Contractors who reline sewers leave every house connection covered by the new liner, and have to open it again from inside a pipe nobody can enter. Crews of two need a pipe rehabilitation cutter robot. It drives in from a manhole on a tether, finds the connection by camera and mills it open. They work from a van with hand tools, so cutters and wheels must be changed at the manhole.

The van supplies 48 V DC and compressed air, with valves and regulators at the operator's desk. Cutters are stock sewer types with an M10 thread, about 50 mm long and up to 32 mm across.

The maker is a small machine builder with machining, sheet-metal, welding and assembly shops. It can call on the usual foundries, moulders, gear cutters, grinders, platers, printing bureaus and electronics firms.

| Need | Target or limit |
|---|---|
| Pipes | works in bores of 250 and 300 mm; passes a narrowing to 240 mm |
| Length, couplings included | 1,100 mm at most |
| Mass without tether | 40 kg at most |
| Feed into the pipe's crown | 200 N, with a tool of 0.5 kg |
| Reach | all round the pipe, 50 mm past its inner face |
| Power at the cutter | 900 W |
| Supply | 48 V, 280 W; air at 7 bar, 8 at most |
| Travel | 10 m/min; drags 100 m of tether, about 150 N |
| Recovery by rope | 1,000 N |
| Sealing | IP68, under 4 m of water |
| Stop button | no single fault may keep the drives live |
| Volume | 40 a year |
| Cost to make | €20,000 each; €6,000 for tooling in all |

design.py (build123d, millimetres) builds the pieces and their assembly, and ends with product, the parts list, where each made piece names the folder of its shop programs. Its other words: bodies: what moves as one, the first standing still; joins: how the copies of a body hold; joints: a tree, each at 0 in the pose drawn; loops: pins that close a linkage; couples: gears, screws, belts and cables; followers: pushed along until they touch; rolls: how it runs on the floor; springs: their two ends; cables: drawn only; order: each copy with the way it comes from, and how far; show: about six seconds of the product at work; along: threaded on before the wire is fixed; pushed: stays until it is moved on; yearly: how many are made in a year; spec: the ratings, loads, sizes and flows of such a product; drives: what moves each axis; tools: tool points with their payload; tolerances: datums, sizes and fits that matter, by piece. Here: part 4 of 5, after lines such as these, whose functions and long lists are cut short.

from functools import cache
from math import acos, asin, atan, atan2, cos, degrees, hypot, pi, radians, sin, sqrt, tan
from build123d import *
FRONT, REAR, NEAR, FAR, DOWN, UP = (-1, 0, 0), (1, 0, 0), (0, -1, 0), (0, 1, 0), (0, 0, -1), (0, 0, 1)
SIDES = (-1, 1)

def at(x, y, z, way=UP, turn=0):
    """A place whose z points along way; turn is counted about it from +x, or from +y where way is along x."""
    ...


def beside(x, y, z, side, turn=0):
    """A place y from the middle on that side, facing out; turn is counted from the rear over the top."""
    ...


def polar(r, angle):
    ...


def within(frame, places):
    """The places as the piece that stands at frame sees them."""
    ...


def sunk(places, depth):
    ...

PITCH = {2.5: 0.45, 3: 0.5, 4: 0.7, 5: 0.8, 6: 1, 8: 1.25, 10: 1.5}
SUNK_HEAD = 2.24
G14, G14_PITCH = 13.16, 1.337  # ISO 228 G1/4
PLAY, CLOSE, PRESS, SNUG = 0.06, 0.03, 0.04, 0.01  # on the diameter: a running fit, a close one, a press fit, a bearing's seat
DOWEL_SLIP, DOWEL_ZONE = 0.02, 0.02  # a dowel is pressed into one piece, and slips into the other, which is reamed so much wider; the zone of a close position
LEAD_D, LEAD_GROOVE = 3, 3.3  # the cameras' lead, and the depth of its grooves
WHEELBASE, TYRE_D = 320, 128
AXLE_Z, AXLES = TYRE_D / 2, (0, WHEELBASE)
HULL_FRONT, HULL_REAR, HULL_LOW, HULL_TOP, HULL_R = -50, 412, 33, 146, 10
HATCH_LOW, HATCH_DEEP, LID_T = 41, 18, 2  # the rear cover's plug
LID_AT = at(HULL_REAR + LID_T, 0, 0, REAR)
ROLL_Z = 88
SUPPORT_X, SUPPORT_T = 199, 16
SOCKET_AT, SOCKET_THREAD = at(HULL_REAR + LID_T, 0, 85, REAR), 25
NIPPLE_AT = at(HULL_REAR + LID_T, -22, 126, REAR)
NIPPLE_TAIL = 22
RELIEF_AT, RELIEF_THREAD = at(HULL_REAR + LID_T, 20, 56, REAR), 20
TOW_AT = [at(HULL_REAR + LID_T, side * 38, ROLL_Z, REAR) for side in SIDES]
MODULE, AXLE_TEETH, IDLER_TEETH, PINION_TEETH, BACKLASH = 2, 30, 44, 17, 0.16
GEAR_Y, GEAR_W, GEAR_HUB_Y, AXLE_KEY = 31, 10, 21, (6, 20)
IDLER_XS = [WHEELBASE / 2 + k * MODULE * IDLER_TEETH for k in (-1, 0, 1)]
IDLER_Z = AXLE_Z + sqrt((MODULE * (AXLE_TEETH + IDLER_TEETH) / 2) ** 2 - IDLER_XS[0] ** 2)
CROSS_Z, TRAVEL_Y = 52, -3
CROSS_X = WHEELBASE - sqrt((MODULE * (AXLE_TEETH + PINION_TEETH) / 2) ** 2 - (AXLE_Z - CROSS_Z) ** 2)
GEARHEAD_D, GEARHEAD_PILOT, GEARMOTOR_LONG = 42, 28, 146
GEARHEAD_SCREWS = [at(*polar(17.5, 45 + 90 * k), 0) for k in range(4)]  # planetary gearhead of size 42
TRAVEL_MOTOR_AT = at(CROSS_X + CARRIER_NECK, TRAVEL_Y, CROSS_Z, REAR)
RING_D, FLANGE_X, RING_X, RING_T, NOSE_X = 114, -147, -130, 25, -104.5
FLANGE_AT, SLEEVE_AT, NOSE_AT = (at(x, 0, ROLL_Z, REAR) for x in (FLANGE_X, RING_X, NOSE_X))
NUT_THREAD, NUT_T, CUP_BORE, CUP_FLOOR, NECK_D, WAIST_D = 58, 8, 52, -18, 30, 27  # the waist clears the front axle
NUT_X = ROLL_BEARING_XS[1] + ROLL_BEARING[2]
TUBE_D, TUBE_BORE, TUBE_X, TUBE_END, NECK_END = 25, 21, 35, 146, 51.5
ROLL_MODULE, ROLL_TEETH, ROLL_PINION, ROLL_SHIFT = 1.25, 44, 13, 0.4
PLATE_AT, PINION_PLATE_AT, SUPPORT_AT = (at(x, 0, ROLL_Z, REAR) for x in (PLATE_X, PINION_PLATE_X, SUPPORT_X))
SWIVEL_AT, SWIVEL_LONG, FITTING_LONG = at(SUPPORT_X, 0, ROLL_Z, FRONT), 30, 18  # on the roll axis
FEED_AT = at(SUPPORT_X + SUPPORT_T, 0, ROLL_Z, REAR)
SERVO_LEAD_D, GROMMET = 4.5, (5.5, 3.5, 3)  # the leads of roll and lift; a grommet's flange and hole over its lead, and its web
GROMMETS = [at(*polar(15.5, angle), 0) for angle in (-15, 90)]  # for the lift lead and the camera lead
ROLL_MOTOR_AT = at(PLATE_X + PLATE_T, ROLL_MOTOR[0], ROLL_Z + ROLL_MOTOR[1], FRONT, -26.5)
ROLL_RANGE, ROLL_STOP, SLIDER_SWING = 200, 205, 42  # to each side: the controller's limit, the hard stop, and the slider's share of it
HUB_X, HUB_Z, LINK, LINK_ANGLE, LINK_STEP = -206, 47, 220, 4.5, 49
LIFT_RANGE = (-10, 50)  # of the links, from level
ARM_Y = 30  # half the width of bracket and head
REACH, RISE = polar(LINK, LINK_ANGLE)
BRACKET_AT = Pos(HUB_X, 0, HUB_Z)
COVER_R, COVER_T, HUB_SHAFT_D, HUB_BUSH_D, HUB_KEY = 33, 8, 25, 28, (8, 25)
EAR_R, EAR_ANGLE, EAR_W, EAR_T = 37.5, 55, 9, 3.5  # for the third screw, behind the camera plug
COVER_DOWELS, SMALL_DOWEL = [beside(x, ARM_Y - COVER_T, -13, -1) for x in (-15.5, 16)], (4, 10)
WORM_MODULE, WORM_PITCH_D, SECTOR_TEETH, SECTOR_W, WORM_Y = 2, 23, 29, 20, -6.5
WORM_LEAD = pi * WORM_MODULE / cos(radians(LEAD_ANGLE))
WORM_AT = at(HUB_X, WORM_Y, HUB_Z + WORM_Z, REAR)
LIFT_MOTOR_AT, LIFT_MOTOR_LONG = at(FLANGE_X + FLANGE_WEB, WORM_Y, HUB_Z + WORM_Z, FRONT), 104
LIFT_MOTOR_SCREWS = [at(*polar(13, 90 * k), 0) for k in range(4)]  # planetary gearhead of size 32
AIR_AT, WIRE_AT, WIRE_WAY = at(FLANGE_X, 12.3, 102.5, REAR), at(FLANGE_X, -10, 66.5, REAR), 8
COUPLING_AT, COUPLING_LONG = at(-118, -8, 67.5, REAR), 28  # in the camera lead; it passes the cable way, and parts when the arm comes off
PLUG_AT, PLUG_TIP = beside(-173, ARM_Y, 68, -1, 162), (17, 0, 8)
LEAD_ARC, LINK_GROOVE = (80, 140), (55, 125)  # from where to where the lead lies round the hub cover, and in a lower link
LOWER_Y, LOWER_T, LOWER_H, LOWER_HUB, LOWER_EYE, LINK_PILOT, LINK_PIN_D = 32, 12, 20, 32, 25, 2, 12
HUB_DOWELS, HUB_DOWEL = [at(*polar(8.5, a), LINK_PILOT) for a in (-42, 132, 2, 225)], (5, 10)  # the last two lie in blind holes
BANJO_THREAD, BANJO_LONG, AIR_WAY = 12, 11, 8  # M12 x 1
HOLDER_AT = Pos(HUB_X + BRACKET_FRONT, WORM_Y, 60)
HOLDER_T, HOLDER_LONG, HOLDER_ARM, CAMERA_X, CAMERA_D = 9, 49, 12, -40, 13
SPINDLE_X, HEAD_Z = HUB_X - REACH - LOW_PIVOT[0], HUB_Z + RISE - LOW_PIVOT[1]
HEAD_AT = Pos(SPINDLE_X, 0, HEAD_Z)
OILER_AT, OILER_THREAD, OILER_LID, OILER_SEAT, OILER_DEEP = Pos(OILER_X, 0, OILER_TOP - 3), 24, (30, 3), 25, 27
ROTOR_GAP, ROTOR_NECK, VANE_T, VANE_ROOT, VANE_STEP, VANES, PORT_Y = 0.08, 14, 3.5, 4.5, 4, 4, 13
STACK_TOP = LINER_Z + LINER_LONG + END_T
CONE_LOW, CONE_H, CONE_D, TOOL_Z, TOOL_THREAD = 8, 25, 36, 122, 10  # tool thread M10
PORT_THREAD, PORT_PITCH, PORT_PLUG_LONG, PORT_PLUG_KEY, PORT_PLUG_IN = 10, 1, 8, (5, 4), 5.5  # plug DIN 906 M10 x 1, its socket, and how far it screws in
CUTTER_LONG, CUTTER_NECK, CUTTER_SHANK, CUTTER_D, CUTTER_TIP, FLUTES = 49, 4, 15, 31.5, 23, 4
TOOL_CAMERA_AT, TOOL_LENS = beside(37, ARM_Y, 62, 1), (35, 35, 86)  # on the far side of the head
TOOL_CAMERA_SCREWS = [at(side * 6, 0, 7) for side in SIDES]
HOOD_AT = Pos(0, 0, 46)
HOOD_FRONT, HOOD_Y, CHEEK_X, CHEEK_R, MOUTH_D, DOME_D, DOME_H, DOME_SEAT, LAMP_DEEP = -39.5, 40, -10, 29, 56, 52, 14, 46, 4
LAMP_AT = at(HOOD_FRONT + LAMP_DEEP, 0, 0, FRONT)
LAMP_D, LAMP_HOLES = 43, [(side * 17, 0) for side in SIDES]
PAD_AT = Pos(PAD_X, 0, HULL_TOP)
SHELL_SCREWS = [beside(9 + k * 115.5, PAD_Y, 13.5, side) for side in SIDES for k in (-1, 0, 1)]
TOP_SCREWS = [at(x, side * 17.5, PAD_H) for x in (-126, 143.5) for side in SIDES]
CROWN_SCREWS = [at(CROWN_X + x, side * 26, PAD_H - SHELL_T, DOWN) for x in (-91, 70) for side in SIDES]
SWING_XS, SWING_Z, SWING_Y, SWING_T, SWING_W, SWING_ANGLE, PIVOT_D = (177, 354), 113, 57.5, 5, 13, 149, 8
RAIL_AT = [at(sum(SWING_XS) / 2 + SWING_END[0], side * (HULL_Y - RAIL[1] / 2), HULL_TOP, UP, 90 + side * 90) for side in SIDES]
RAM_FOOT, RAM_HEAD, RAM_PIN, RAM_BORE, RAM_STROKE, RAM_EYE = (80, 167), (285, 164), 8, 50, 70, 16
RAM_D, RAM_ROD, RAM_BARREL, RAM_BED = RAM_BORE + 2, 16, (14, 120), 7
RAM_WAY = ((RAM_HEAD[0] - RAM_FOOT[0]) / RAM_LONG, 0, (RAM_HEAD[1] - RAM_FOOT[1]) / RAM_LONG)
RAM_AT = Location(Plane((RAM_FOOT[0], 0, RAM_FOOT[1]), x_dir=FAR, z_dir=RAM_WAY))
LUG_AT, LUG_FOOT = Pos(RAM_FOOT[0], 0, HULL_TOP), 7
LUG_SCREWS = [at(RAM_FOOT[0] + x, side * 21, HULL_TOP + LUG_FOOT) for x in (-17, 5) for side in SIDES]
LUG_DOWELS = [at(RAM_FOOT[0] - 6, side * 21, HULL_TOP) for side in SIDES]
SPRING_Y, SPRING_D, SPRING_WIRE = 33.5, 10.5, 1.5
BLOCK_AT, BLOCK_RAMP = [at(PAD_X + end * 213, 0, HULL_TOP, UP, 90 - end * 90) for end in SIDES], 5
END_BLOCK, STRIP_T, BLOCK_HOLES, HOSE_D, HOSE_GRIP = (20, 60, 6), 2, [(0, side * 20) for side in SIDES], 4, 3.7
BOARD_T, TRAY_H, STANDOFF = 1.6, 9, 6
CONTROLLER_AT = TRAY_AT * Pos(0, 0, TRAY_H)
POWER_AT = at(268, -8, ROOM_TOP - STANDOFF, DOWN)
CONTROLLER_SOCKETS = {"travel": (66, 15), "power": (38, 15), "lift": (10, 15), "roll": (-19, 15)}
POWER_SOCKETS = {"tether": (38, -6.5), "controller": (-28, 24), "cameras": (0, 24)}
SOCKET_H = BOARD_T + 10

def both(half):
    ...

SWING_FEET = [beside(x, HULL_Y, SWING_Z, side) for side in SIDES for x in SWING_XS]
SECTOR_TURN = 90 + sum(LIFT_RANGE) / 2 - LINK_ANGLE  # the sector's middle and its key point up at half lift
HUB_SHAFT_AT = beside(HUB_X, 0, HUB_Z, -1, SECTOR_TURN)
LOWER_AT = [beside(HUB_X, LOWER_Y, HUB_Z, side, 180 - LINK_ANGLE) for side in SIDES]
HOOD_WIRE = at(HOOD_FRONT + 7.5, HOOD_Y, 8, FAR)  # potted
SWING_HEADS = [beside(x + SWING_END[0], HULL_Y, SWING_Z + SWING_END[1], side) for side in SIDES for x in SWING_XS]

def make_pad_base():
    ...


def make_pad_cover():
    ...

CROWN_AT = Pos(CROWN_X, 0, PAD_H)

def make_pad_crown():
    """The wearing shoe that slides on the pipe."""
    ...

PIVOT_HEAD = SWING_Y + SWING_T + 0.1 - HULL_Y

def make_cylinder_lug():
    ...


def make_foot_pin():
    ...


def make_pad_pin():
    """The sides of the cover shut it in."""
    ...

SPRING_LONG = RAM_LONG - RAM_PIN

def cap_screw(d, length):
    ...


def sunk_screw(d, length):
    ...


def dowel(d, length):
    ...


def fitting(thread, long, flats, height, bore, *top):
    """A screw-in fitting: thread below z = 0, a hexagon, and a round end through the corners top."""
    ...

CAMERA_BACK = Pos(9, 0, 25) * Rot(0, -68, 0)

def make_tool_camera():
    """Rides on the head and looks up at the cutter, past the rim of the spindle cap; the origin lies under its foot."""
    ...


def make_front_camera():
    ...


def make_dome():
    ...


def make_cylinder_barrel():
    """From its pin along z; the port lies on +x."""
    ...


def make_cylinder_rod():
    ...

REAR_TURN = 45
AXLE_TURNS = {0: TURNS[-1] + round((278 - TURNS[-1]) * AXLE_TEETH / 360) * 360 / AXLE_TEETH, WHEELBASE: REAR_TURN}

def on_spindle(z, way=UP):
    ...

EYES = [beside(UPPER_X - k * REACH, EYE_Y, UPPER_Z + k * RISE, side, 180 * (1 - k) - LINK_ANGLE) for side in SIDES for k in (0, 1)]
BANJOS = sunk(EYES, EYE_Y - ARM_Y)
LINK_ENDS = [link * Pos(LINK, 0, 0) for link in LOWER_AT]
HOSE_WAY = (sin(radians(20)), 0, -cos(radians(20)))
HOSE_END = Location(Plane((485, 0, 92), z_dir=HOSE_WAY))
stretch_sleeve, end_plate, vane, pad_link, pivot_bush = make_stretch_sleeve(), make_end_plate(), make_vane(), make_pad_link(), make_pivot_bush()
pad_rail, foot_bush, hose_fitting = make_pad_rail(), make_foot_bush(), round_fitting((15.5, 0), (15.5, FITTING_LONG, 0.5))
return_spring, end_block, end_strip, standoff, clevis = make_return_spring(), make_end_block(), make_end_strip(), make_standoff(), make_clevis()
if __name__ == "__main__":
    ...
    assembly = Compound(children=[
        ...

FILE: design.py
        *[HEAD_AT * HOOD_AT * LAMP_AT * Pos(x, y, BOARD_T) * cap_screw(2.5, 6) for x, y in LAMP_HOLES],  # Lamp screw
        HEAD_AT * HOOD_AT * LAMP_AT * Pos(0, 0, BOARD_T) * make_front_camera(),  # Front camera-1
        HEAD_AT * HOOD_AT * LAMP_AT * Pos(0, 0, LAMP_DEEP) * make_dome(),  # Dome-1
        HEAD_AT * TOOL_CAMERA_AT * make_tool_camera(),  # Tool camera-1
        *[HEAD_AT * TOOL_CAMERA_AT * place * cap_screw(3, 12) for place in TOOL_CAMERA_SCREWS],  # Tool camera screw
        LUG_AT * make_cylinder_lug(),  # Cylinder lug-1
        *[place * cap_screw(4, 12) for place in LUG_SCREWS],  # Lug screw
        *[place * dowel(*SMALL_DOWEL) for place in sunk(LUG_DOWELS, SMALL_DOWEL[1] / 2)],  # Lug dowel
        RAM_AT * make_cylinder_barrel(),  # Cylinder barrel-1
        RAM_AT * make_cylinder_rod(),  # Cylinder rod-1
        beside(RAM_FOOT[0], 0, RAM_FOOT[1], -1) * make_foot_pin(),  # Foot pin-1
        beside(RAM_HEAD[0], 0, RAM_HEAD[1], -1) * make_pad_pin(),  # Pad pin-1
        *[RAM_AT * Pos(side * SPRING_Y, 0, RAM_PIN / 2) * return_spring for side in SIDES],  # Return spring
        PAD_AT * make_pad_base(),  # Pad base-1
        *[place * pad_rail for place in RAIL_AT],  # Pad rail
        PAD_AT * make_pad_cover(),  # Pad cover-1
        *[PAD_AT * place * sunk_screw(4, 20) for place in SHELL_SCREWS],  # Pad screw
        *[PAD_AT * place * sunk_screw(3, 12) for place in TOP_SCREWS],  # Pad top screw
        PAD_AT * CROWN_AT * make_pad_crown(),  # Pad crown-1
        *[PAD_AT * place * sunk_screw(4, 12) for place in CROWN_SCREWS],  # Crown screw
        *[at(x, side * (SWING_Y + SWING_T / 2), SWING_Z, NEAR) * pad_link for side in SIDES for x in SWING_XS],  # Pad link
        *[place * foot_bush for place in SWING_FEET],  # Foot bush
        *[place * pivot_bush for place in SWING_HEADS],  # Pivot bush
        *[place * sunk_screw(4, 14) for place in sunk(SWING_FEET, -PIVOT_HEAD - 1.6)],  # Foot screw
        *[place * sunk_screw(4, 20) for place in sunk(SWING_HEADS, -PIVOT_HEAD - 1.6)],  # Pivot screw
        *[place * end_block for place in BLOCK_AT],  # End block
        *[place * Pos(0, 0, END_BLOCK[2]) * end_strip for place in BLOCK_AT],  # End strip
        *[place * Pos(x, y, END_BLOCK[2] + STRIP_T) * cap_screw(4, 12) for place in BLOCK_AT for x, y in BLOCK_HOLES],  # Block screw
        HOSE_END * fitting(6.5, 1, 7, 6, 2.7, (5, 6), (5, 12), (4, 12.5), (4, 14), (5, 14.5), (5, 22, 0.5)),  # Hose plug-1
    ])


# ---------------------------------------------------------------- the product
def made(name, material, finish, **more):
    return {name: {"folder": name.lower().replace(" ", "_"), "material": material, "finish": finish, **more}}


def standard(part, *names, finish="stainless steel"):
    return {name: {"bought": part, "finish": finish} for name in names}


def unit(name, part, finish, material, grams, **more):
    return {name: {"bought": part, "finish": finish, "material": material, "grams": grams, **more}}


def bearing(name, part, grams=None):
    if not grams:
        return {f"{name} {side} ring": {"bought": part} for side in ("inner", "outer")}
    return {**unit(f"{name} inner ring", part, "steel", "steel", 0.35 * grams), **unit(f"{name} outer ring", part, "steel", "steel", 0.65 * grams)}


def rubber(name, part, grams=1):
    return unit(name, part, "black rubber", "rubber NBR", grams)


def sealing_screw(name, head, d, length, grams):
    """Its O-ring lies in a groove under the head."""
    start = -(SUNK_HEAD - 1) * d / 2 if head == "countersunk" else 0
    return unit(name, f"{head} sealing screw M{d} x {length} with O-ring", "stainless steel", "stainless steel", grams, threads=[thread(d, PITCH[d], start, -length)])


def thread(d, pitch, start, end, male=True, spot=(0, 0)):
    return {"male": male, "d": d, "pitch": pitch, "from": [*spot, start], "to": [*spot, end]}


def holes_of(places, d, depth, pitch=None):
    return [{"male": False, "d": d, "pitch": pitch or PITCH[d], "from": list(place.position), "to": list(sunk([place], depth)[0].position)} for place in places]


def dowel_holes(places, depth):
    """Reamed holes with a close position, each by a point on its axis that lies so deep."""
    return [{"at": list(place.position), "position": DOWEL_ZONE} for place in sunk(places, depth)]


def each(name, *numbers):
    return [f"{name}-{n}" for n in numbers]


def first(name, count):
    return each(name, *range(1, count + 1))


def one(*names):
    return [f"{name}-1" for name in names]


def put(copies, way=None, travel=30, **more):
    return {"put": [copies] if isinstance(copies, str) else copies, **({"from": list(way), "travel": travel} if way else {}), **more}


def radial(turn):
    return cos(radians(turn)), 0, sin(radians(turn))


def group(name, *steps):
    return {"group": name, "steps": list(steps)}


def rings(name, *numbers):
    return each(f"{name} inner ring", *numbers) + each(f"{name} outer ring", *numbers)


def from_sides(name, count, travel=30):
    """The first half of the copies from the near side, the rest from the far side."""
    copies = first(name, count)
    return put(copies[:count // 2], NEAR, travel), put(copies[count // 2:], FAR, travel)


def hinge(name, on, moves, point, axis, span=None):
    return {"name": name, "type": "hinge", "on": on, "moves": moves, "at": list(point), "axis": list(axis), **({"range": list(span)} if span else {})}


def gears(follows, drive, ratio, *between):
    return {"follows": follows, "drive": drive, "ratio": ratio, "between": list(between)}


def cable(d, *points, finish="black rubber"):
    return {"d": d, "finish": finish, "through": [[body, list(point), list(way)] for body, point, way in points]}


def socket(board_at, spot, way):
    return "carriage", (board_at * Pos(*spot, SOCKET_H)).position, way


def round_hub(angle, on=0):
    """A point of the lead in the bracket's groove; on: further along the tangent there."""
    (x, z), way = polar(COVER_R + LEAD_D / 2 + 0.3, angle), radial(angle + 90)
    return "rotary head", (HUB_X + x + on * way[0], LEAD_GROOVE / 2 - ARM_Y, HUB_Z + z + on * way[2]), way


def along_link(along):
    return "lower links", (LOWER_AT[1] * Pos(along, 0, LEAD_GROOVE / 2)).position, LINK_WAY


def in_tube(body, x, angle, way):
    """A point of a lead between the air hose and the wall of the hollow shaft."""
    y, z = polar(TUBE_BORE / 2 - 2.7, angle)
    return body, (x, y, ROLL_Z + z), way


def through_grommet(n, way):
    """Both ends of a lead's way through the shaft support."""
    return [("carriage", (SUPPORT_AT * GROMMETS[n] * Pos(0, 0, z)).position, way) for z in (-4, SUPPORT_T - 4)[::way[0]]]


def tool_camera_foot(x, way):
    return "head", (HEAD_AT * TOOL_CAMERA_AT * Pos(x, 4, 3.5)).position, way


def wheel_parts(*numbers):
    names = ("Axle bearing inner ring", "Axle clip", "Wheel hub", "Hub washer", "Hub screw", "Wheel disc", "Tyre")
    return [copy for name in names for copy in each(name, *numbers)] + each("Wheel screw", *(2 * n - k for n in numbers for k in (1, 0)))


def wheel_steps(n, way):
    return (group(f"wheel {n}", put(f"Wheel disc-{n}"), put(f"Tyre-{n}", in_place="poured")),  # vulcanised on in a mould
            put(f"Wheel hub-{n}", way), put(f"Hub washer-{n}", way), put(f"Hub screw-{n}", way), put(f"@wheel {n}", way), put(each("Wheel screw", 2 * n - 1, 2 * n), way))


def cap_steps(n, way):
    return (put(rings("Axle bearing", n), way, 45), group(f"seal cap {n}", put(f"Seal cap-{n}"), put(f"Axle seal-{n}", way), put(f"Cap seal-{n}", [-v for v in way])),
            put(f"@seal cap {n}", way), put(each("Seal cap screw", *range(4 * n - 3, 4 * n + 1)), way))


def banjo_steps(n, way):
    return group(f"banjo pin {n}", put(f"Banjo pin-{n}"), put(each("Banjo seal", 2 * n - 1, 2 * n), [-v for v in way], 45)), put(f"@banjo pin {n}", way, 45)


ALU, STAINLESS, GEAR_STEEL, POM, BRONZE = "aluminium 6061-T6", "stainless steel 316", "case-hardening steel 16MnCr5", "acetal (POM)", "phosphor bronze"
SILVER, BRIGHT, BLACK, WHITE = "aluminium", "stainless steel", "black paint", "white plastic"
TRAVEL_UNIT = "DC motor 48 V 120 W with 96:1 gearhead, 15 Nm, and encoder"
ROLL_UNIT = "DC motor 48 V 60 W with 319:1 gearhead, 22 Nm, holding brake and absolute multi-turn SSI encoder without battery"
LIFT_UNIT = "DC motor 48 V 40 W with 159:1 gearhead, 7 Nm, plug-in lead and absolute multi-turn SSI encoder without battery"
RAM_UNIT = "single-acting air cylinder 50 x 70, stainless, 8 bar"
LINK_WAY = (-REACH / LINK, 0, RISE / LINK)
TOOL_TIP = (SPINDLE_X, 0, HEAD_Z + TOOL_Z + CUTTER_LONG)
CAMERA_SOCKET = (HOLDER_AT * Pos(CAMERA_X, 0, HOLDER_ARM) * CAMERA_BACK).position
PLUG_MOUTH = (PLUG_AT * Pos(PLUG_TIP)).position, Plane(PLUG_AT).x_dir
WAYS = (NEAR, NEAR, FAR, FAR)
COVER_SEAT, EAR_SEAT, EAR_STEP = (-20, -7), polar(EAR_R + EAR_W / 3, EAR_ANGLE), 0.015  # a spot on each seat of the hub cover, and how closely the step between them is held

product = {
    "name": "Sewer cutter robot",
    "yearly": 40,
    "pieces": {
        **made("Hull", ALU, SILVER), **made("Belly plate", "stainless steel 304", "dark grey paint"),
        **made("Rear cover", "stainless steel 304", BRIGHT, threads=holes_of(within(LID_AT, TOW_AT), 6, 13)), **made("Nose", ALU, SILVER),
        **made("Near guard", "stainless steel 304", BRIGHT), **made("Far guard", "stainless steel 304", BRIGHT), **made("Grease lid", POM, WHITE),
        **made("Shaft mouth", POM, WHITE), **made("Pad rail", ALU, SILVER), **made("Foot bush", "brass C360", "brass"),
        **made("Axle", STAINLESS, BRIGHT), **made("Axle gear", GEAR_STEEL, "steel"), **made("Axle spacer", STAINLESS, BRIGHT), **made("Idler", GEAR_STEEL, "steel"),
        **made("Idler pin", STAINLESS, BRIGHT), **made("Seal cap", ALU, SILVER), **made("Wheel hub", STAINLESS, "blackened steel"), **made("Hub washer", STAINLESS, BRIGHT),
        **made("Wheel disc", ALU, SILVER), **made("Tyre", "rubber NBR", "black rubber"), **made("Drive carrier", ALU, SILVER), **made("Cross shaft", GEAR_STEEL, "steel"), **made("Mitre shaft", GEAR_STEEL, "steel"),
        **made("Board tray", ALU, SILVER), **made("Controller board", "FR4", "green plastic"), **made("Power board", "FR4", "green plastic"), **made("Lamp board", "FR4", "black plastic"),
        **made("Rotary sleeve", STAINLESS, "chrome", threads=[thread(NUT_THREAD, 1.5, NUT_X + 2.5 - RING_X, NUT_X + 11.5 - RING_X)]),
        **made("Ring nut", "brass C360", "brass", threads=[thread(NUT_THREAD, 1.5, 1, NUT_T, False)]),
        **made("Roll gear", GEAR_STEEL, "steel"), **made("Hollow shaft", STAINLESS, BRIGHT), **made("Roll motor plate", ALU, SILVER), **made("Shaft support", ALU, SILVER),
        **made("Roll pinion", GEAR_STEEL, "steel"), **made("Pinion plate", ALU, SILVER), **made("Stop slider", BRONZE, "bronze"),
        **made("Arm flange", STAINLESS, BRIGHT), **made("Stretch sleeve", STAINLESS, BRIGHT),
        **made("Arm bracket", STAINLESS, BRIGHT, threads=holes_of(within(BRACKET_AT, BANJOS[::2]), BANJO_THREAD, BANJO_LONG + 1.5, 1)),
        **made("Hub cover", STAINLESS, BRIGHT), **made("Hub bush", BRONZE, "bronze"), **made("Hub shaft", STAINLESS, BRIGHT), **made("Worm", "alloy steel 42CrMo4", "steel"),
        **made("Worm sector", BRONZE, "bronze"), **made("Worm plug", STAINLESS, BRIGHT), **made("Lower link", STAINLESS, BRIGHT), **made("Link bush", POM, "black plastic"),
        **made("Link pin", STAINLESS, "blackened steel", threads=[thread(8, PITCH[8], -6, -15)]), **made("Eye", STAINLESS, "chrome"), **made("Eye bush", POM, "black plastic"),
        **made("Banjo pin", STAINLESS, "blackened steel", threads=[thread(BANJO_THREAD, 1, -2, -BANJO_LONG)]),
        **made("Exhaust pipe", STAINLESS, "chrome"), **made("Supply pipe", STAINLESS, "chrome"), **made("Pipe stub", STAINLESS, "chrome"), **made("Camera holder", ALU, BLACK),
        **made("Motor housing", ALU, BLACK, threads=holes_of(within(HEAD_AT, BANJOS[1::2]), BANJO_THREAD, BANJO_LONG + 1.5, 1) + holes_of(within(HEAD_AT, sunk(LINK_ENDS, LOWER_Y - ARM_Y + 3)), 8, 14)
               + holes_of(sunk([OILER_AT], 3), OILER_THREAD, 13, 1.5)),
        **made("Spindle cap", ALU, BLACK), **made("Oiler lid", ALU, BLACK, threads=[thread(OILER_THREAD, 1.5, -3, -13)]), **made("Liner", "stainless steel 420", "steel"),
        **made("End plate", BRONZE, "bronze"), **made("Rotor", "stainless steel 420", "steel", threads=[thread(TOOL_THREAD, PITCH[TOOL_THREAD], TOOL_Z + 2.5, TOOL_Z + 14)]),
        **made("Vane", "phenolic laminate", "brown plastic"), **made("Flinger", "stainless steel 420", BRIGHT), **made("Hood", ALU, SILVER),
        **made("Pad base", POM, WHITE), **made("Pad cover", "stainless steel 304", BRIGHT), **made("Pad crown", POM, WHITE), **made("Pad link", "stainless steel 304", BRIGHT),
        **made("Pivot bush", "brass C360", "brass"), **made("Cylinder lug", ALU, SILVER), **made("Foot pin", "stainless steel 420", BRIGHT), **made("Pad pin", "stainless steel 420", BRIGHT),

        **made("Return spring", "stainless spring steel 301", BRIGHT), **made("End block", POM, WHITE), **made("End strip", "stainless steel 304", BRIGHT),
        **standard("ISO4762 M2.5x6", "Lamp screw"), **standard("ISO4762 M3x6", "Power board screw"), **standard("ISO4762 M3x8", "Controller screw", "Hood screw", "Guard screw"), **standard("ISO4762 M3x12", "Grease lid screw"),
        **standard("ISO4762 M3x12", "Link screw", "Tool camera screw", finish="blackened steel"), **standard("ISO4762 M3x16", "Spindle cap screw"), **standard("ISO4762 M4x50", "Travel motor screw"),
        **standard("ISO4762 M4x12", "Belly screw", "Holder screw", "Block screw", "Lug screw"),
        **standard("ISO4762 M6x12", "Wheel screw"), **standard("ISO4762 M6x12", "Link bolt", finish="blackened steel"), **standard("ISO4762 M6x16", "Bracket screw"),
        **standard("ISO4762 M6x55", "Liner screw"), **standard("ISO4762 M8x35", "Flange screw"), **standard("ISO10642 M3x12", "Seal cap screw", "Lift motor screw", "Pad top screw"),
        **standard("ISO10642 M3x16", "Hub cover screw"), **standard("ISO10642 M3x8", "Ear screw", finish="blackened steel"), **standard("ISO4762 M4x30", "Hub cover bolt"),
        **standard("ISO2338 4x10", "Hub cover dowel", "Lug dowel"), **standard("ISO10642 M4x12", "Crown screw"), **standard("ISO10642 M4x14", "Foot screw"),
        **sealing_screw("Nose screw", "socket cap", 5, 20, 4), **sealing_screw("Carrier screw", "countersunk", 4, 14, 1.5), **sealing_screw("Wall screw", "countersunk", 4, 20, 2),
        **sealing_screw("Plate screw", "countersunk", 5, 20, 3.5), **standard("ISO10642 M4x20", "Cover screw", "Pad screw", "Pivot screw", "Roll motor screw"), **standard("ISO10642 M6x16", "Hub screw"),
        **standard("ISO4026 M4x6", "Roll gear screw"), **standard("ISO4026 M4x5", "Grease plug"), **standard("ROD M6x34", "Tow stud"), **standard("ISO4032 M6", "Tow nut"),
        **standard("ISO2338 5x10", "Flange dowel"), **unit("Link dowel", "hardened dowel pin ISO 8734 5 x 10", BRIGHT, "stainless steel 420", 1.5), **standard("DIN6799 10", "Idler clip"),
        **unit("Axle clip", "retaining clip DIN 6799 15", "steel", "spring steel", 5),
        **bearing("Axle bearing", "BEARING 6004"), **bearing("Idler bearing", "BEARING 6001"), **bearing("Cross bearing", "BEARING 6001"), **bearing("Pinion bearing", "BEARING 6902"), **bearing("Tail bearing", "BEARING 608"),
        **bearing("Roll bearing", "deep-groove ball bearing 61812, 60 x 78 x 10", 110), **bearing("Worm bearing", "angular-contact ball bearing 7001, 12 x 28 x 8", 22),
        **bearing("Spindle bearing", "spindle bearing 7001 P4, 12 x 28 x 8, sealed, ground flush for pairing with light preload", 22), **bearing("Mitre bearing", "BEARING 6902"),
        **unit("Front needle bearing", "drawn-cup needle bearing HK 1010", "steel", "steel", 4), **unit("Rear needle bearing", "drawn-cup needle bearing HK 1412", "steel", "steel", 10.5),
        **unit("Axle key", "parallel key DIN 6885 A 6 x 6 x 20", "steel", "steel", 5), **unit("Neck bush", "PTFE-lined wrapped bush ISO 3547, 30 x 34 x 15", "steel", "steel", 22),
        **unit("Roll key", "parallel key DIN 6885 A 5 x 5 x 20", "steel", "steel", 4), **unit("Hub key", "parallel key DIN 6885 A 8 x 7 x 25", "steel", "steel", 10),
        **rubber("Belly seal", "O-ring 322 x 2 NBR", 4), **rubber("Cover seal", "O-ring 106 x 2 NBR"), **rubber("Cap seal", "O-ring 42 x 1.5 NBR"), **rubber("Nose seal", "O-ring 86 x 2 NBR"),
        **rubber("Flange seal", "O-ring 66 x 2 NBR"), **rubber("Plug seal", "O-ring 25 x 1.5 NBR"), **rubber("Hub seal", "O-ring 21 x 2 NBR"), **rubber("Banjo seal", "O-ring 13 x 1.5 NBR", 0.1),
        **rubber("Idler seal", "O-ring 13 x 1.5 NBR", 0.1), **rubber("Oiler seal", "O-ring 21 x 2 NBR"), **unit("Wick", "felt wick 3.5 x 20", "felt", "felt", 0.1),
        **rubber("Hub cover seal", "O-ring 49 x 1.5 NBR", 0.4), **rubber("Lift lead grommet", "slit grommet for an 8 hole, grips a 4.5 lead", 0.5),
        **rubber("Camera lead grommet", "slit grommet for a 6.5 hole, grips a 3 lead", 0.5), **rubber("Spindle cap seal", "O-ring 45 x 1.5 NBR"), **rubber("Bracket seal", "O-ring 58 x 2 NBR"), **rubber("Roll wiper", "O-ring 105 x 2 NBR"),
        **rubber("Axle seal", "shaft seal with two opposed lips, filled with grease, 19 x 35 x 7 NBR", 7),
        **rubber("Roll seal", "shaft seal with two opposed lips, filled with grease, 65 x 85 x 8 NBR", 28), **rubber("Spindle seal", "shaft seal with dust lip 16 x 24 x 5 NBR", 3),
        **unit("Travel motor", TRAVEL_UNIT, "dark grey paint", "steel", 1000, threads=holes_of(GEARHEAD_SCREWS, 4, 8)), **unit("Travel motor shaft", TRAVEL_UNIT, "steel", "steel", 14),
        **unit("Roll motor", ROLL_UNIT, "dark grey paint", "steel", 950, threads=holes_of(GEARHEAD_SCREWS, 4, 8)), **unit("Roll motor shaft", ROLL_UNIT, "steel", "steel", 14),
        **unit("Lift motor", LIFT_UNIT, "dark grey paint", "steel", 400, threads=holes_of(LIFT_MOTOR_SCREWS, 3, 8)), **unit("Lift motor shaft", LIFT_UNIT, "steel", "steel", 9),
        **unit("Mitre gear", "case-hardened mitre gear, module 2.5, 16 teeth, face 10, hexagon bore 13", "steel", "steel", 58),
        **unit("Cutter", "carbide-tipped sewer milling cutter, 4 blades, 31.5 x 34, M10", "#b3121a paint", "steel", 120, threads=[thread(TOOL_THREAD, PITCH[TOOL_THREAD], 0, 16.5, False)]),
        **unit("Cylinder barrel", RAM_UNIT, BRIGHT, "stainless steel", 480), **unit("Cylinder rod", RAM_UNIT, "chrome", "stainless steel", 340),
        **unit("Tether socket", "tether socket M25, 12 poles, 60 V 10 A, IP68", BRIGHT, "stainless steel", 90, threads=[thread(SOCKET_THREAD, 1.5, 0, -14)]),
        **unit("Air nipple", "bulkhead coupling nipple DN 7.2, G1/4, with O-ring and crimped tail for 10 mm hose", "brass", "brass", 42, threads=[thread(G14, G14_PITCH, 6, -4)]),
        **unit("Nipple nut", "lock nut G1/4", "brass", "brass", 5, threads=[thread(G14, G14_PITCH, 0, 5, False)]),
        **unit("Bleed valve", "non-return breather valve M5, opens at 0.1 bar", BRIGHT, "stainless steel", 2, threads=[thread(5, PITCH[5], 0, -4)]),
        **unit("Hose fitting", "push-in fitting for 10 mm hose, G1/4", "nickel", "brass", 18, threads=[thread(G14, G14_PITCH, 0, -7)]),
        **unit("Hose swivel", "rotary push-in fitting on ball bearings for 10 mm hose, G1/4, 10 bar", "nickel", "brass", 40, threads=[thread(G14, G14_PITCH, 0, -7)]),
        **unit("Relief valve", "relief valve M20 x 1.5, bore 12, opens at 0.8 bar", BRIGHT, "stainless steel", 36, threads=[thread(RELIEF_THREAD, 1.5, 0, -18)]),
        **unit("Exhaust valve", "non-return exhaust valve G1/4", BRIGHT, "stainless steel", 14, threads=[thread(G14, G14_PITCH, 0, -7)]),
        **unit("Fill valve", "nitrogen fill valve M6", "brass", "brass", 8, threads=[thread(6, 1, 0, -8)]),
        **unit("Hose plug", "coupling plug DN 2.7 for 4 mm hose", "brass", "brass", 4),
        **unit("Port plug", "taper screw plug DIN 906 M10 x 1", BRIGHT, "stainless steel", 3, threads=[thread(PORT_THREAD, PORT_PITCH, 0, -PORT_PLUG_LONG)]),
        **unit("Clevis", "clevis DIN 71752 G 6 x 12 with pin", BRIGHT, "stainless steel", 19, threads=[thread(6, 1, 0, 12, False)]),
        **unit("Standoff", "hexagon spacer M3 x 6, male and female", "brass", "brass", 1.3, threads=[thread(3, 0.5, 0, -6), thread(3, 0.5, STANDOFF, 1, False)]),
        **unit("Camera socket", "panel socket M8 with pigtail, 6 poles, IP68", "black plastic", "PA6", 1, threads=[thread(8, 1, 0, -6)]),
        **unit("Camera plug", "angled push-in plug, 6 poles, IP68", "black plastic", "PA6", 4),
        **unit("Camera screw", "thumb screw M4 x 10", BRIGHT, "stainless steel", 4, threads=[thread(4, PITCH[4], 0, -10)]),
        **unit("Work camera", "colour camera 12 V 2 W with lamps, IP68, on a stem", "black plastic", "aluminium", 35),
        **unit("Tool camera", "colour camera 12 V 1 W with lamps and scratch-proof window, IP68, on a foot", "black plastic", "aluminium", 14),
        **unit("Lead coupling", "miniature in-line plug and socket, 6 poles, keyed", "black plastic", "PA6", 2),
        **unit("Front camera", "board camera 14 x 14, 12 V 0.6 W", "black plastic", "ABS", 4), **unit("Dome", "tinted dome window 52", "#10304a plastic", "PC", 8),
    },
    "tolerances": {  # each pattern of dowel holes is reamed in one set-up on the mill; in hub cover and bracket that set-up also cuts both seats, so that ear and rim bear together
        "Hub shaft": {"datums": [[-HUB_SHAFT_D / 2 + 1, 0, LOWER_Y + LINK_PILOT], [(CLOSE - HUB_SHAFT_D) / 2, 0, 0]],
                      "features": dowel_holes([link * place for link in within(HUB_SHAFT_AT, LOWER_AT) for place in HUB_DOWELS], 2)},
        "Lower link": {"datums": [[0, HUB_SHAFT_D / 2 - 1, LINK_PILOT], [0, HUB_SHAFT_D / 2, LINK_PILOT / 2]], "features": dowel_holes(HUB_DOWELS, -2)},
        "Arm bracket": {"datums": [[COVER_SEAT[0], COVER_T - ARM_Y, COVER_SEAT[1]], [0, ARM_Y - COVER_T / 2, HUB_BUSH_D / 2]],
                        "features": [*dowel_holes(COVER_DOWELS, 2), {"at": [EAR_SEAT[0], EAR_T - ARM_Y, EAR_SEAT[1]], "place": EAR_STEP}]},
        "Hub cover": {"datums": [[*COVER_SEAT, -COVER_T], [0, HUB_BUSH_D / 2, -COVER_T / 2]],
                      "features": [*dowel_holes(within(beside(0, ARM_Y, 0, -1), COVER_DOWELS), -2), {"at": [*EAR_SEAT, -EAR_T], "place": EAR_STEP}]},
    },
    "bodies": {
        "carriage": ["Hull-1"],
        "front axle": ["Axle-1", "Axle spacer-1", "Axle key-2", "Axle gear-2", *wheel_parts(1, 3)],
        "rear axle": ["Axle-2", *each("Axle key", 1, 3), *each("Axle gear", 1, 3), *wheel_parts(2, 4)],
        **{f"idler {n}": [f"Idler-{n}", f"Idler bearing outer ring-{n}"] for n in (1, 2, 3)},
        "cross shaft": ["Cross shaft-1", "Mitre gear-2", *one("Pinion bearing inner ring", "Cross bearing inner ring")],
        "travel motor": [*one("Travel motor shaft", "Mitre shaft", "Mitre gear"), *first("Mitre bearing inner ring", 2)],
        "roll pinion": one("Roll pinion", "Roll motor shaft"),
        "stop slider": ["Stop slider-1"],
        "rotary head": [*one("Rotary sleeve", "Ring nut", "Roll gear", "Roll gear screw", "Hollow shaft", "Shaft mouth", "Arm flange", "Flange seal", "Lift motor", "Arm bracket", "Exhaust valve",
                             "Camera socket", "Camera plug", "Worm plug", "Plug seal", "Hub cover", "Camera holder", "Work camera", "Camera screw", "Hose fitting", "Bracket seal", "Lead coupling"),
                        *one("Hub cover seal", "Hub cover screw", "Ear screw", "Hub cover bolt"), *first("Roll key", 2), *first("Roll bearing inner ring", 2),
                        *first("Flange dowel", 3), *first("Stretch sleeve", 3), *first("Flange screw", 3), *first("Lift motor screw", 4), *first("Bracket screw", 3),
                        *first("Worm bearing outer ring", 2), *first("Hub cover dowel", 2), *first("Hub bush", 2), *first("Holder screw", 4), *each("Banjo pin", 1, 3), *each("Banjo seal", 1, 2, 5, 6)],
        "worm": [*one("Worm", "Lift motor shaft"), *first("Worm bearing inner ring", 2)],
        "lower links": [*one("Hub shaft", "Worm sector", "Hub key"), *first("Hub seal", 2), *first("Lower link", 2), *first("Link dowel", 8), *first("Link screw", 6), *first("Link bolt", 2), *first("Link bush", 2)],
        "exhaust link": ["Exhaust pipe-1", *each("Eye", 1, 2), *each("Eye bush", 1, 2, 3, 4)],
        "supply link": [*one("Supply pipe", "Pipe stub"), *each("Eye", 3, 4), *each("Eye bush", 5, 6, 7, 8)],
        "head": [*one("Motor housing", "Tail bearing outer ring", "Liner", "Liner screw", "Spindle cap", "Spindle cap seal", "Spindle seal", "Oiler lid", "Oiler seal", "Wick", "Hood", "Lamp board", "Front camera", "Dome"),
                 "Exhaust valve-2", "Bleed valve-1", "Tool camera-1", *first("Tool camera screw", 2),
                 *first("End plate", 2), *first("Spindle bearing outer ring", 2), *first("Spindle cap screw", 4), *first("Port plug", 2), *first("Hood screw", 4), *first("Lamp screw", 2),
                 *first("Link pin", 2), *each("Banjo pin", 2, 4), *each("Banjo seal", 3, 4, 7, 8)],
        "spindle": [*one("Rotor", "Tail bearing inner ring", "Flinger", "Cutter"), *first("Spindle bearing inner ring", 2),
                    *first("Vane", VANES)],
        **{f"pad link {n}": [f"Pad link-{n}"] for n in (1, 2, 3, 4)},
        "pad": [*one("Pad base", "Pad cover", "Pad crown", "Pad pin"), *first("Pad screw", 6), *first("Pad top screw", 4), *first("Crown screw", 4), *first("Pad rail", 2), *first("Pivot bush", 4), *first("Pivot screw", 4)],
        "cylinder": ["Cylinder barrel-1"],
        "piston": ["Cylinder rod-1"],
    },
    "joins": [  # all screws are set with thread locker; plugs, fittings, hollow pins and the liner screw with thread sealant
        *[[f"Tyre-{n}", f"Wheel disc-{n}", "overmould"] for n in (1, 2, 3, 4)],
        *[[f"Axle seal-{n}", f"Seal cap-{n}", "press"] for n in (1, 2, 3, 4)],
        *[[f"Axle clip-{n}", f"Axle-{2 - n % 2}", "snap"] for n in (1, 2, 3, 4)],
        *[[f"Axle bearing inner ring-{n}", f"Axle-{2 - n % 2}", "press"] for n in (1, 2, 3, 4)],
        *[[f"Idler pin-{n}", "Hull-1", "press"] for n in (1, 2, 3)],
        *[[f"Idler clip-{n}", f"Idler pin-{n}", "snap"] for n in (1, 2, 3)],
        *[[f"Idler bearing outer ring-{n}", f"Idler-{n}", "press"] for n in (1, 2, 3)],
        *[[f"{name} bearing {side} ring-1", seat, "press"] for name in ("Pinion", "Cross") for side, seat in (("inner", "Cross shaft-1"), ("outer", "Drive carrier-1"))],
        *[[f"Mitre bearing {side} ring-{n}", seat, "press"] for n in (1, 2) for side, seat in (("inner", "Mitre shaft-1"), ("outer", "Drive carrier-1"))],
        ["Front needle bearing-1", "Pinion plate-1", "press"], ["Rear needle bearing-1", "Roll motor plate-1", "press"],
        ["Mitre gear-1", "Mitre shaft-1", "glue"],  # the hexagon drives it; retaining compound keeps it on its shoulder
        ["Neck bush-1", "Roll motor plate-1", "press"], ["Shaft mouth-1", "Hollow shaft-1", "press"],
        *[[f"{name} dowel-{n}", seat, "press"] for n in (1, 2) for name, seat in (("Hub cover", "Arm bracket-1"), ("Lug", "Hull-1"))],
        ["Wick-1", "Motor housing-1", "press"], ["Roll seal-1", "Nose-1", "press"], ["Hollow shaft-1", "Rotary sleeve-1", "glue"],  # retaining compound
        *[[f"Roll bearing {side} ring-{n}", seat, "press"] for n in (1, 2) for side, seat in (("inner", "Rotary sleeve-1"), ("outer", "Nose-1"))],
        *[[f"Flange dowel-{n}", "Arm flange-1", "press"] for n in (1, 2, 3)],
        *[[f"Worm bearing {side} ring-{n}", seat, "press"] for n in (1, 2) for side, seat in (("inner", "Worm-1"), ("outer", "Arm bracket-1"))],
        ["Hub bush-1", "Hub cover-1", "press"], ["Hub bush-2", "Arm bracket-1", "press"],
        *[[f"Link bush-{n}", f"Lower link-{n}", "press"] for n in (1, 2)],
        *[[f"Link dowel-{n}", "Hub shaft-1", "press"] for n in range(1, 9)],
        *[[f"Eye bush-{n}", f"Eye-{(n + 1) // 2}", "press"] for n in range(1, 9)],
        ["Eye-1", "Exhaust pipe-1", "weld"], ["Eye-2", "Exhaust pipe-1", "weld"],  # TIG, all round and airtight
        ["Eye-3", "Supply pipe-1", "weld"], ["Pipe stub-1", "Supply pipe-1", "weld"], ["Eye-4", "Pipe stub-1", "weld"],
        ["Spindle seal-1", "Spindle cap-1", "press"], ["Flinger-1", "Rotor-1", "press"], ["Tail bearing inner ring-1", "Rotor-1", "press"],
        ["Camera plug-1", "Camera socket-1", "press"], ["Front camera-1", "Lamp board-1", "solder"], ["Dome-1", "Hood-1", "glue"], ["Foot pin-1", "Cylinder lug-1", "press"],
    ],
    "joints": [
        hinge("travel", "carriage", "rear axle", (WHEELBASE, 0, AXLE_Z), NEAR), hinge("front axle", "carriage", "front axle", (0, 0, AXLE_Z), NEAR),
        *[hinge(f"idler {n}", "carriage", f"idler {n}", (x, GEAR_Y + GEAR_W / 2, IDLER_Z), NEAR) for n, x in enumerate(IDLER_XS, 1)],
        hinge("cross shaft", "carriage", "cross shaft", (CROSS_X, 0, CROSS_Z), NEAR), hinge("travel motor", "carriage", "travel motor", TRAVEL_MOTOR_AT.position, REAR),
        hinge("head roll", "carriage", "rotary head", SLEEVE_AT.position, REAR, both(ROLL_RANGE)), hinge("roll pinion", "carriage", "roll pinion", ROLL_MOTOR_AT.position, REAR),
        hinge("stop slider", "carriage", "stop slider", NOSE_AT.position, REAR, both(SLIDER_SWING)),
        hinge("lift", "rotary head", "lower links", BRACKET_AT.position, FAR, [angle - LINK_ANGLE for angle in LIFT_RANGE]), hinge("worm", "rotary head", "worm", WORM_AT.position, REAR),
        hinge("head pivot", "lower links", "head", (HUB_X - REACH, 0, HUB_Z + RISE), FAR),
        hinge("exhaust link", "rotary head", "exhaust link", EYES[0].position, FAR), hinge("supply link", "rotary head", "supply link", EYES[2].position, FAR),
        hinge("spindle", "head", "spindle", on_spindle(STACK_TOP).position, UP),
        *[hinge(f"pad link {n}", "carriage", f"pad link {n}", foot.position, FAR) for n, foot in enumerate(SWING_FEET, 1)],
        hinge("pad pivot", "pad link 1", "pad", SWING_HEADS[0].position, FAR), hinge("cylinder pivot", "carriage", "cylinder", RAM_AT.position, FAR),
        {"name": "clamp", "type": "slide", "on": "cylinder", "moves": "piston", "at": list((RAM_AT * Pos(0, 0, RAM_BARREL[1])).position), "axis": list(RAM_WAY), "range": [0, RAM_STROKE]},
    ],
    "loops": [
        {"between": ["exhaust link", "head"], "at": list(EYES[1].position), "axis": FAR}, {"between": ["supply link", "head"], "at": list(EYES[3].position), "axis": FAR},
        *[{"between": [f"pad link {n}", "pad"], "at": list(SWING_HEADS[n - 1].position), "axis": FAR} for n in (2, 3, 4)],
        {"between": ["piston", "pad"], "at": [RAM_HEAD[0], 0, RAM_HEAD[1]], "axis": FAR},
    ],
    "couples": [
        gears("idler 3", "travel", -AXLE_TEETH / IDLER_TEETH, "Idler-3", "Axle gear-3"), gears("idler 2", "idler 3", -1, "Idler-2", "Idler-3"),
        gears("idler 1", "idler 2", -1, "Idler-1", "Idler-2"), gears("front axle", "idler 1", -IDLER_TEETH / AXLE_TEETH, "Axle gear-2", "Idler-1"),
        gears("cross shaft", "travel", -AXLE_TEETH / PINION_TEETH, "Cross shaft-1", "Axle gear-1"), gears("travel motor", "cross shaft", -1, "Mitre gear-1", "Mitre gear-2"),
        gears("roll pinion", "head roll", -ROLL_TEETH / ROLL_PINION, "Roll pinion-1", "Roll gear-1"), gears("worm", "lift", -SECTOR_TEETH, "Worm-1", "Worm sector-1"),
    ],
    "followers": [{"joint": "stop slider", "between": one("Stop slider", "Rotary sleeve"), "pushed": True}],
    "rolls": {"along": list(FRONT), "wheels": [["front axle", "Tyre-1"], ["travel", "Tyre-2"]], "driven_by": "travel"},
    "springs": [{"copy": f"Return spring-{n}", "from": ["carriage", list((RAM_AT * Pos(side * SPRING_Y, 0, RAM_PIN / 2)).position)],
                 "to": ["pad", list((RAM_AT * Pos(side * SPRING_Y, 0, RAM_PIN / 2 + SPRING_LONG)).position)]} for n, side in enumerate(SIDES, 1)],
    "drives": [
        {"joint": "travel", "by": one("Travel motor", "Travel motor shaft"), "rated": 24, "peak": 36, "speed": 180},  # 169:1; 12 m/min, 375 N
        {"joint": "head roll", "by": one("Roll motor", "Roll motor shaft"), "rated": 70, "peak": 85, "speed": 25, "brake": True},  # 1,080:1
        {"joint": "lift", "by": one("Lift motor", "Lift motor shaft"), "rated": 60, "peak": 85, "speed": 8, "brake": True},
        {"joint": "spindle", "by": one("Liner", "Rotor"), "rated": 2, "peak": 4, "speed": 30000},  # vane motor: at 7 bar and 5,000 rpm; stalled at 8 bar
        {"joint": "clamp", "by": one("Cylinder barrel", "Cylinder rod"), "rated": 1235, "peak": 1410, "speed": 20},  # 7 and 8 bar on a bore of 50, less a tenth for its seals
    ],
    "tools": [{"on": "Cutter-1", "at": list(TOOL_TIP), "payload_kg": 0.5}],
    # Supply rails. The stop button is on the operator's desk and opens two loops; the desk also dumps both air lines. Either loop switches off transistor Q1,
    # and each holds a relay, K1 or K2. Q1 opens before them and closes after them, on a ramp, so their contacts switch dry. The processor reads both back.
    #   48 V drives, 8 A  tether socket -> tether lead -> fuse F1, Q1, K1 and K2 on the power board -> link lead -> three MOSFET bridges and a suppressor on the controller
    #   48 V logic, 1 A   fuse F2, ahead of Q1 -> the cameras' converter, and link lead -> the controller's converter, which a second diode feeds from the drives' rail
    #   12 V, 0.5 A       converter on the power board -> camera lead -> work camera, looped on to tool camera, front camera and lamp board; video returns the same way
    #   12 V, 0.5 A       converter on the controller -> gate drivers, both SSI encoders, and regulators for 5 V (CAN) and 3.3 V (processor, RS-422, pressure sensor, travel encoder)
    #   air, 7 bar        nipple -> feed hose -> swivel -> air hose -> bracket -> far link -> vane motor -> exhaust valves under the head and behind the near link; the clamp has a hose of its own
    # Travel motor (3 A, 4.5 A peak) and encoder: bridge at U3 and U4, travel lead. Roll motor (1.6 A, 2 A peak), brake and SSI encoder: bridge at U5 and U6, Q13, transceiver U12, roll lead.
    # Lift motor (1 A, 1.6 A peak) and SSI encoder: bridge at U7 and U8, transceiver U13, lift lead. In both leads clock and data run as screened, twisted pairs.
    # CAN: tether lead -> power board -> link lead -> TVS array D16 at the controller's socket -> transceiver U2.
    # Towed without supply, the travel motor feeds the gate drivers itself; at rest they turn both low switches on and short it, so that the drives' rail stays near 11 V.
    # The air hose lies on the roll axis and turns in its swivel; lift lead and camera lead wind round it inside the hollow shaft, and the grommets of the shaft support hold their ends.
    # The leads have loops, so that they are plugged before belly plate, rear cover and arm are brought home.
    "cables": [
        cable(10, ("carriage", sunk([SWIVEL_AT], -SWIVEL_LONG)[0].position, FRONT), ("rotary head", (24, 0, ROLL_Z), FRONT), ("rotary head", (-16, 3.7, 91), (-1, 0.19, 0.15)),
              ("rotary head", (-52, 10.4, 97.2), (-1, 0.1, 0.14)), ("rotary head", sunk([AIR_AT], -FITTING_LONG)[0].position, FRONT), finish="blue plastic"),  # air hose, 10 x 8
        cable(10, ("carriage", sunk([FEED_AT], -FITTING_LONG)[0].position, REAR), ("carriage", sunk([NIPPLE_AT], LID_T + HATCH_DEEP + NIPPLE_TAIL)[0].position, REAR), finish="blue plastic"),  # feed hose, 10 x 8
        cable(6, ("carriage", (390, 0, 85), FRONT), ("carriage", (366, 3, 85), (-1, 0.1, 0)), ("carriage", (344, 7, 63), (0, 0.1, -1)), ("carriage", (366, 11, 41), (1, 0.1, 0)),
              ("carriage", (388, 15, 63), (0, 0.1, 1)), ("carriage", (366, 16, 86), (-1, -0.1, 0.15)), ("carriage", (328, 8, 94), (-1, -0.3, 0.3)), socket(POWER_AT, POWER_SOCKETS["tether"], UP)),  # tether lead
        cable(5, socket(POWER_AT, POWER_SOCKETS["controller"], DOWN), ("carriage", (214, -31, 90), FRONT), ("carriage", (170, -29, 89.5), FRONT), ("carriage", (140, -18, 83), (-1, 0.4, -0.3)), ("carriage", (117, -11.5, 76.5), (-1, -0.1, 0)),
              socket(CONTROLLER_AT, CONTROLLER_SOCKETS["power"], NEAR)),  # link lead
        cable(4, ("carriage", sunk([TRAVEL_MOTOR_AT], GEARMOTOR_LONG)[0].position, FRONT), ("carriage", (18, 14, 42), FRONT), ("carriage", (-10, 14, 40), FRONT), ("carriage", (-28, -4, 40), NEAR),
              ("carriage", (-10, -22, 40), REAR), ("carriage", (26, -22, 44), (1, 0, 0.4)), ("carriage", (48, -21, 62), (1, 0.7, 1)), ("carriage", (67, -13, 75), (1, -0.3, 0.3)),
              socket(CONTROLLER_AT, CONTROLLER_SOCKETS["travel"], NEAR)),  # travel lead
        cable(SERVO_LEAD_D, ("carriage", sunk([ROLL_MOTOR_AT], GEARMOTOR_LONG)[0].position, REAR), ("carriage", (212, -23.5, 114.5), REAR), ("carriage", (228, -23.5, 98.5), DOWN),
              ("carriage", (213, -23.5, 80), (-1, 0, -0.2)), ("carriage", (175, -8, 77.5), (-1, -0.2, 0)), socket(CONTROLLER_AT, CONTROLLER_SOCKETS["roll"], NEAR)),  # roll lead
        cable(SERVO_LEAD_D, ("rotary head", sunk([LIFT_MOTOR_AT], LIFT_MOTOR_LONG)[0].position, REAR), in_tube("rotary head", -10, -120, REAR), in_tube("carriage", 65, -70, (1, 0.1, 0.03)),
              in_tube("carriage", 85, -105, (1, -0.6, 0.15)), in_tube("carriage", 103, -150, REAR), in_tube("carriage", 124, -85, (1, 0.75, 0.1)),  # slack for the roll
              in_tube("carriage", TUBE_END, -15, REAR), *through_grommet(0, REAR), ("carriage", (232, -4, 76), NEAR), ("carriage", (213, -24.5, 74), FRONT), ("carriage", (170, -19, 70.5), (-1, 0.1, 0)),
              ("carriage", (144, -11.5, 75), (-1, -0.1, 0.15)), socket(CONTROLLER_AT, CONTROLLER_SOCKETS["lift"], NEAR)),  # lift lead
        cable(LEAD_D, socket(POWER_AT, POWER_SOCKETS["cameras"], DOWN), ("carriage", (254, -20, 103), (-1, 1, 0)), *through_grommet(1, FRONT), in_tube("carriage", TUBE_END, 90, FRONT),
              in_tube("carriage", 65, 130, (-1, -0.06, -0.05)), in_tube("rotary head", -12, 170, FRONT), ("rotary head", (-40, -20.5, 87), (-1, -0.25, -0.15)),
              ("rotary head", (-66, -18, 75), (-1, 0.35, -0.5)), ("rotary head", sunk([COUPLING_AT], -COUPLING_LONG)[0].position, FRONT)),  # camera lead
        cable(LEAD_D, ("rotary head", COUPLING_AT.position, FRONT), ("rotary head", WIRE_AT.position, FRONT), ("rotary head", (-160, -10.5, 66.8), FRONT),
              ("rotary head", sunk([PLUG_AT], 6)[0].position, NEAR)),  # from its coupling to the camera socket
        cable(LEAD_D, ("rotary head", *PLUG_MOUTH), round_hub(110), round_hub(LEAD_ARC[1]), round_hub(LEAD_ARC[1], 15), ("rotary head", (-254, -26, 52), (-1, 0.3, 0)), ("rotary head", (-265, -22, 63), UP),
              ("rotary head", (-258, -19, 81), (0.3, 0.6, 1)), ("rotary head", CAMERA_SOCKET, (-0.93, 0, 0.37))),  # to the work camera
        cable(LEAD_D, ("rotary head", CAMERA_SOCKET, (0.93, 0, -0.37)), ("rotary head", (-256, 10, 84), (0, 0.8, -1)), ("rotary head", (-257, 23, 64), (-0.3, 0.5, -1)),
              along_link(LINK_GROOVE[0] + 20), along_link(LINK_GROOVE[1] - 15), ("lower links", (-337, 27.5, 63), (-1, 0, 0.7)), ("lower links", (-353, 31.5, 72), (-1, 0.5, 0.3)),
              ("lower links", (-376, 38, 72.5), LINK_WAY), ("lower links", (-403, 38, 75), (-1, 0.1, 0.15)), ("head", (-414, 43, 89), (0.2, 0, 1)), tool_camera_foot(3, UP)),  # to the tool camera
        cable(LEAD_D, tool_camera_foot(-3, DOWN), ("head", (-422, 43, 100), (-1, 0.3, 0)), ("head", (-460, 51, 108), (-1, 0, 0.1)),
              ("head", (HEAD_AT * HOOD_AT * HOOD_WIRE * Pos(0, 0, -3)).position, NEAR), ("head", (HEAD_AT * HOOD_AT * HOOD_WIRE * Pos(0, 0, 10 - HOOD_Y)).position, NEAR)),  # to the front camera
        cable(HOSE_D, ("cylinder", (RAM_AT * Pos(RAM_D / 2 + 2.5, -11, RAM_BARREL[0] + 16)).position, REAR), ("carriage", (150, 27, 150), REAR), ("carriage", (212, 23, 149), (1, -0.2, 0)),
              ("carriage", (252, 0, 149), REAR), ("carriage", (375, 0, HULL_TOP + END_BLOCK[2] - HOSE_GRIP / 2), REAR), ("carriage", (408, 0, HULL_TOP + END_BLOCK[2] - HOSE_GRIP / 2), REAR),
              ("carriage", (448, 0, 137), (1, 0, -0.65)), ("carriage", HOSE_END.position, HOSE_WAY)),  # clamp hose
    ],
    "order": [
        put("Hull-1"),
        *[step for n in (1, 2, 3) for step in (group(f"idler pin {n}", put(f"Idler pin-{n}"), put(f"Idler seal-{n}", NEAR)), put(f"@idler pin {n}", FAR))],
        *[step for n in (1, 2, 3) for step in (group(f"idler {n}", put(f"Idler-{n}"), put(rings("Idler bearing", n), NEAR)),
                                               put(f"@idler {n}", path=[[0, -16, 0], [0, 0, -110]]), put(f"Idler clip-{n}", DOWN, 70))],
        group("roll unit", put("Nose-1"), put(rings("Roll bearing", 1), FRONT), put(rings("Roll bearing", 2), REAR), put("Roll seal-1", FRONT), put("Nose seal-1", REAR),
              put("Grease plug-1", UP), put(one("Roll wiper", "Stop slider"), FRONT), put("Rotary sleeve-1", FRONT, 160), put("Ring nut-1", REAR, 100), put("Roll key-1", FAR), put("Roll key-2", NEAR),
              put("Hollow shaft-1", REAR)),
        put("@roll unit", FRONT, 360), put(first("Nose screw", 4), REAR, 480),
        group("pinion plate", put("Pinion plate-1"), put("Front needle bearing-1", REAR)),
        put("@pinion plate", path=[[0, 1, -1], [420, 0, 0]]), put(each("Plate screw", 1, 2), UP), put("Roll gear-1", REAR, 410), put("Roll gear screw-1", DOWN, 45),
        group("roll drive", put("Roll motor plate-1"), put("Rear needle bearing-1", FRONT), put("Neck bush-1", REAR), put(one("Roll motor", "Roll motor shaft"), REAR), put(first("Roll motor screw", 4), FRONT), put("Roll pinion-1", FRONT)),
        put("@roll drive", path=[[40, 0, 0], [0, 1, -1], [380, 0, 0]]), put(each("Plate screw", 3, 4), UP), put("Shaft mouth-1", REAR, 280),
        group("shaft support", put("Shaft support-1"), put("Hose swivel-1", FRONT), put("Hose fitting-2", REAR), put(one("Lift lead grommet", "Camera lead grommet"), FRONT, 10)),
        put("@shaft support", REAR, 250), put("Wall screw-1", UP), put("Wall screw-2", NEAR),
        put(first("Standoff", 4), DOWN, 15), put("Power board-1", REAR, 200), put(first("Power board screw", 4), DOWN, 15),
        group("front axle", put("Axle-1"), put("Axle key-2", radial(AXLE_TURNS[0]))),
        put("Axle gear-2", path=[[-3.7, 0, -1.5], [0, 0, -70]]), put("@front axle", NEAR, 140), put("Axle spacer-1", NEAR, 50), put(each("Axle clip", 1, 3), DOWN, 50),
        *cap_steps(1, NEAR), *cap_steps(3, FAR),
        group("controller", put("Board tray-1"), put("Controller board-1", FAR), put(first("Controller screw", 6), FAR)),
        put("@controller", DOWN, 60), put("Wall screw-3", NEAR),
        group("worm", put("Worm-1"), put(rings("Worm bearing", 1), FRONT)),
        group("worm plug", put("Worm plug-1"), put("Plug seal-1", REAR)),
        group("hub shaft", put("Hub shaft-1"), put("Hub key-1", radial(SECTOR_TURN)), put("Worm sector-1", NEAR, 50), put("Hub seal-1", NEAR), put("Hub seal-2", FAR), *from_sides("Link dowel", 8)),
        group("hub cover", put("Hub cover-1"), put("Hub bush-1", NEAR), put("Hub cover seal-1", FAR)),
        group("arm flange", put("Arm flange-1"), put(one("Lift motor", "Lift motor shaft"), REAR), put(first("Lift motor screw", 4), FRONT), put("Flange seal-1", REAR),
              put("Flange dowel-1", REAR), put(each("Flange dowel", 2, 3), FRONT), put("Bracket seal-1", FRONT)),
        group("lift gear", put("Arm bracket-1"), put("Hub bush-2", FAR), put(rings("Worm bearing", 2), FRONT, 70), put(first("Hub cover dowel", 2), NEAR), put("@hub shaft", NEAR, 80), put("@hub cover", NEAR),
              put(one("Hub cover screw", "Ear screw"), NEAR), put("Hub cover bolt-1", FAR, 60),
              put("@worm", path=[[-5 * WORM_LEAD, 0, 0], [-70, 0, 0]], lead=WORM_LEAD, at=list(WORM_AT.position)), put("@worm plug", FRONT),
              put("Camera holder-1", FRONT), put(first("Holder screw", 4), FRONT, 20), put("Exhaust valve-1", UP), put("Camera socket-1", NEAR),
              put("@arm flange", REAR), put(first("Bracket screw", 3), REAR, 120), put("Hose fitting-1", REAR, 120), put("Lead coupling-1", REAR, 90)),
        put("@lift gear", FRONT, 100), put(first("Stretch sleeve", 3), FRONT, 15), put(first("Flange screw", 3), FRONT, 40),
        group("cross shaft", put("Cross shaft-1"), put(rings("Pinion bearing", 1), FAR, 65)),
        group("mitre shaft", put("Mitre shaft-1"), put(rings("Mitre bearing", 1), REAR), put(rings("Mitre bearing", 2), FRONT)),
        group("travel drive", put("Drive carrier-1"), put(rings("Cross bearing", 1), NEAR, 65), put("@mitre shaft", REAR, 90), put(one("Travel motor", "Travel motor shaft"), FRONT),
              put(first("Travel motor screw", 4), REAR, 100), put("Mitre gear-1", REAR, 50), put("Mitre gear-2", REAR, 40), put("@cross shaft", NEAR, 65),
              put("Grease lid-1", UP, 50), put(first("Grease lid screw", 2), UP)),
        group("belly", put("Belly plate-1"), put("@travel drive", UP), put(first("Carrier screw", 4), DOWN), put("Belly seal-1", UP)),
        put("@belly", DOWN, 50), put(first("Belly screw", 12), DOWN),
        group("rear axle", put("Axle-2"), put(each("Axle key", 1, 3), radial(REAR_TURN))),
        *[put(f"Axle gear-{n}", path=[[8, 0, 0], [0, 0, 12], [8, 0, 0], [0, -side * 12, 0], [120, 0, 0]]) for n, side in zip((1, 3), SIDES)],
        put("@rear axle", NEAR, 140), put(each("Axle clip", 2, 4), REAR, 110), *cap_steps(2, NEAR), *cap_steps(4, FAR),

        group("rear cover", put("Rear cover-1"), put("Cover seal-1", FRONT), put(one("Tether socket", "Fill valve", "Relief valve"), REAR), put("Air nipple-1", FRONT, 50),
              put(one("Near guard", "Far guard"), FRONT), put(first("Guard screw", 4), FRONT),
              put(first("Tow stud", 2), REAR), put(each("Tow nut", 1, 3), REAR), put(each("Tow nut", 2, 4), REAR), put(first("Clevis", 2), REAR)),
        put("@rear cover", REAR, 125), *from_sides("Cover screw", 4), put("Nipple nut-1", REAR),
        put("Camera plug-1", NEAR), put("Work camera-1", UP), put("Camera screw-1", NEAR),
        group("rotor", put("Rotor-1"), put("End plate-1", DOWN), put(rings("Tail bearing", 1), DOWN), *[put(f"Vane-{k + 1}", (*polar(1, 360 * k / VANES), 0)) for k in range(VANES)],
              put("Liner-1", UP, 120), put("End plate-2", UP, 65), put(rings("Spindle bearing", 1), UP, 60), put(rings("Spindle bearing", 2), UP, 60)),
        group("spindle cap", put("Spindle cap-1"), put("Spindle seal-1", DOWN, 35), put("Spindle cap seal-1", DOWN)),
        group("oiler lid", put("Oiler lid-1"), put("Oiler seal-1", DOWN)),
        group("lamp", put("Lamp board-1"), put("Front camera-1", FRONT)),
        group("hood", put("Hood-1"), put("@lamp", FRONT), put(first("Lamp screw", 2), FRONT), put("Dome-1", FRONT)),
        group("head", put("Motor housing-1"), put("@rotor", UP, 90), put("Liner screw-1", REAR, 60), put("@spindle cap", UP, 60), put(first("Spindle cap screw", 4), UP), put("Flinger-1", UP, 40),
              put(first("Port plug", 2), REAR), put("Exhaust valve-2", DOWN), put("Bleed valve-1", FAR), put("Wick-1", UP, 45), put("@oiler lid", UP), put("@hood", FRONT, 60), *from_sides("Hood screw", 4),
              put("Tool camera-1", FAR), put(first("Tool camera screw", 2), FAR)),
        *[group(f"lower link {n}", put(f"Lower link-{n}"), put(f"Link bush-{n}", way)) for n, way in ((1, FAR), (2, NEAR))],
        put("@lower link 1", NEAR), put("@lower link 2", FAR), *from_sides("Link bolt", 2), *from_sides("Link screw", 6), put("@head", UP, 40), *from_sides("Link pin", 2),
        group("exhaust link", put("Exhaust pipe-1"), put("Eye-1", [-v for v in LINK_WAY]), put("Eye-2", LINK_WAY), put(each("Eye bush", 1, 3), NEAR), put(each("Eye bush", 2, 4), FAR)),
        group("supply link", put("Supply pipe-1"), put("Pipe stub-1", LINK_WAY), put("Eye-3", [-v for v in LINK_WAY]), put("Eye-4", LINK_WAY),
              put(each("Eye bush", 5, 7), FAR), put(each("Eye bush", 6, 8), NEAR)),
        put("@exhaust link", NEAR, 40), put("@supply link", FAR, 40), *[step for n, way in enumerate(WAYS, 1) for step in banjo_steps(n, way)], put("Cutter-1", UP),
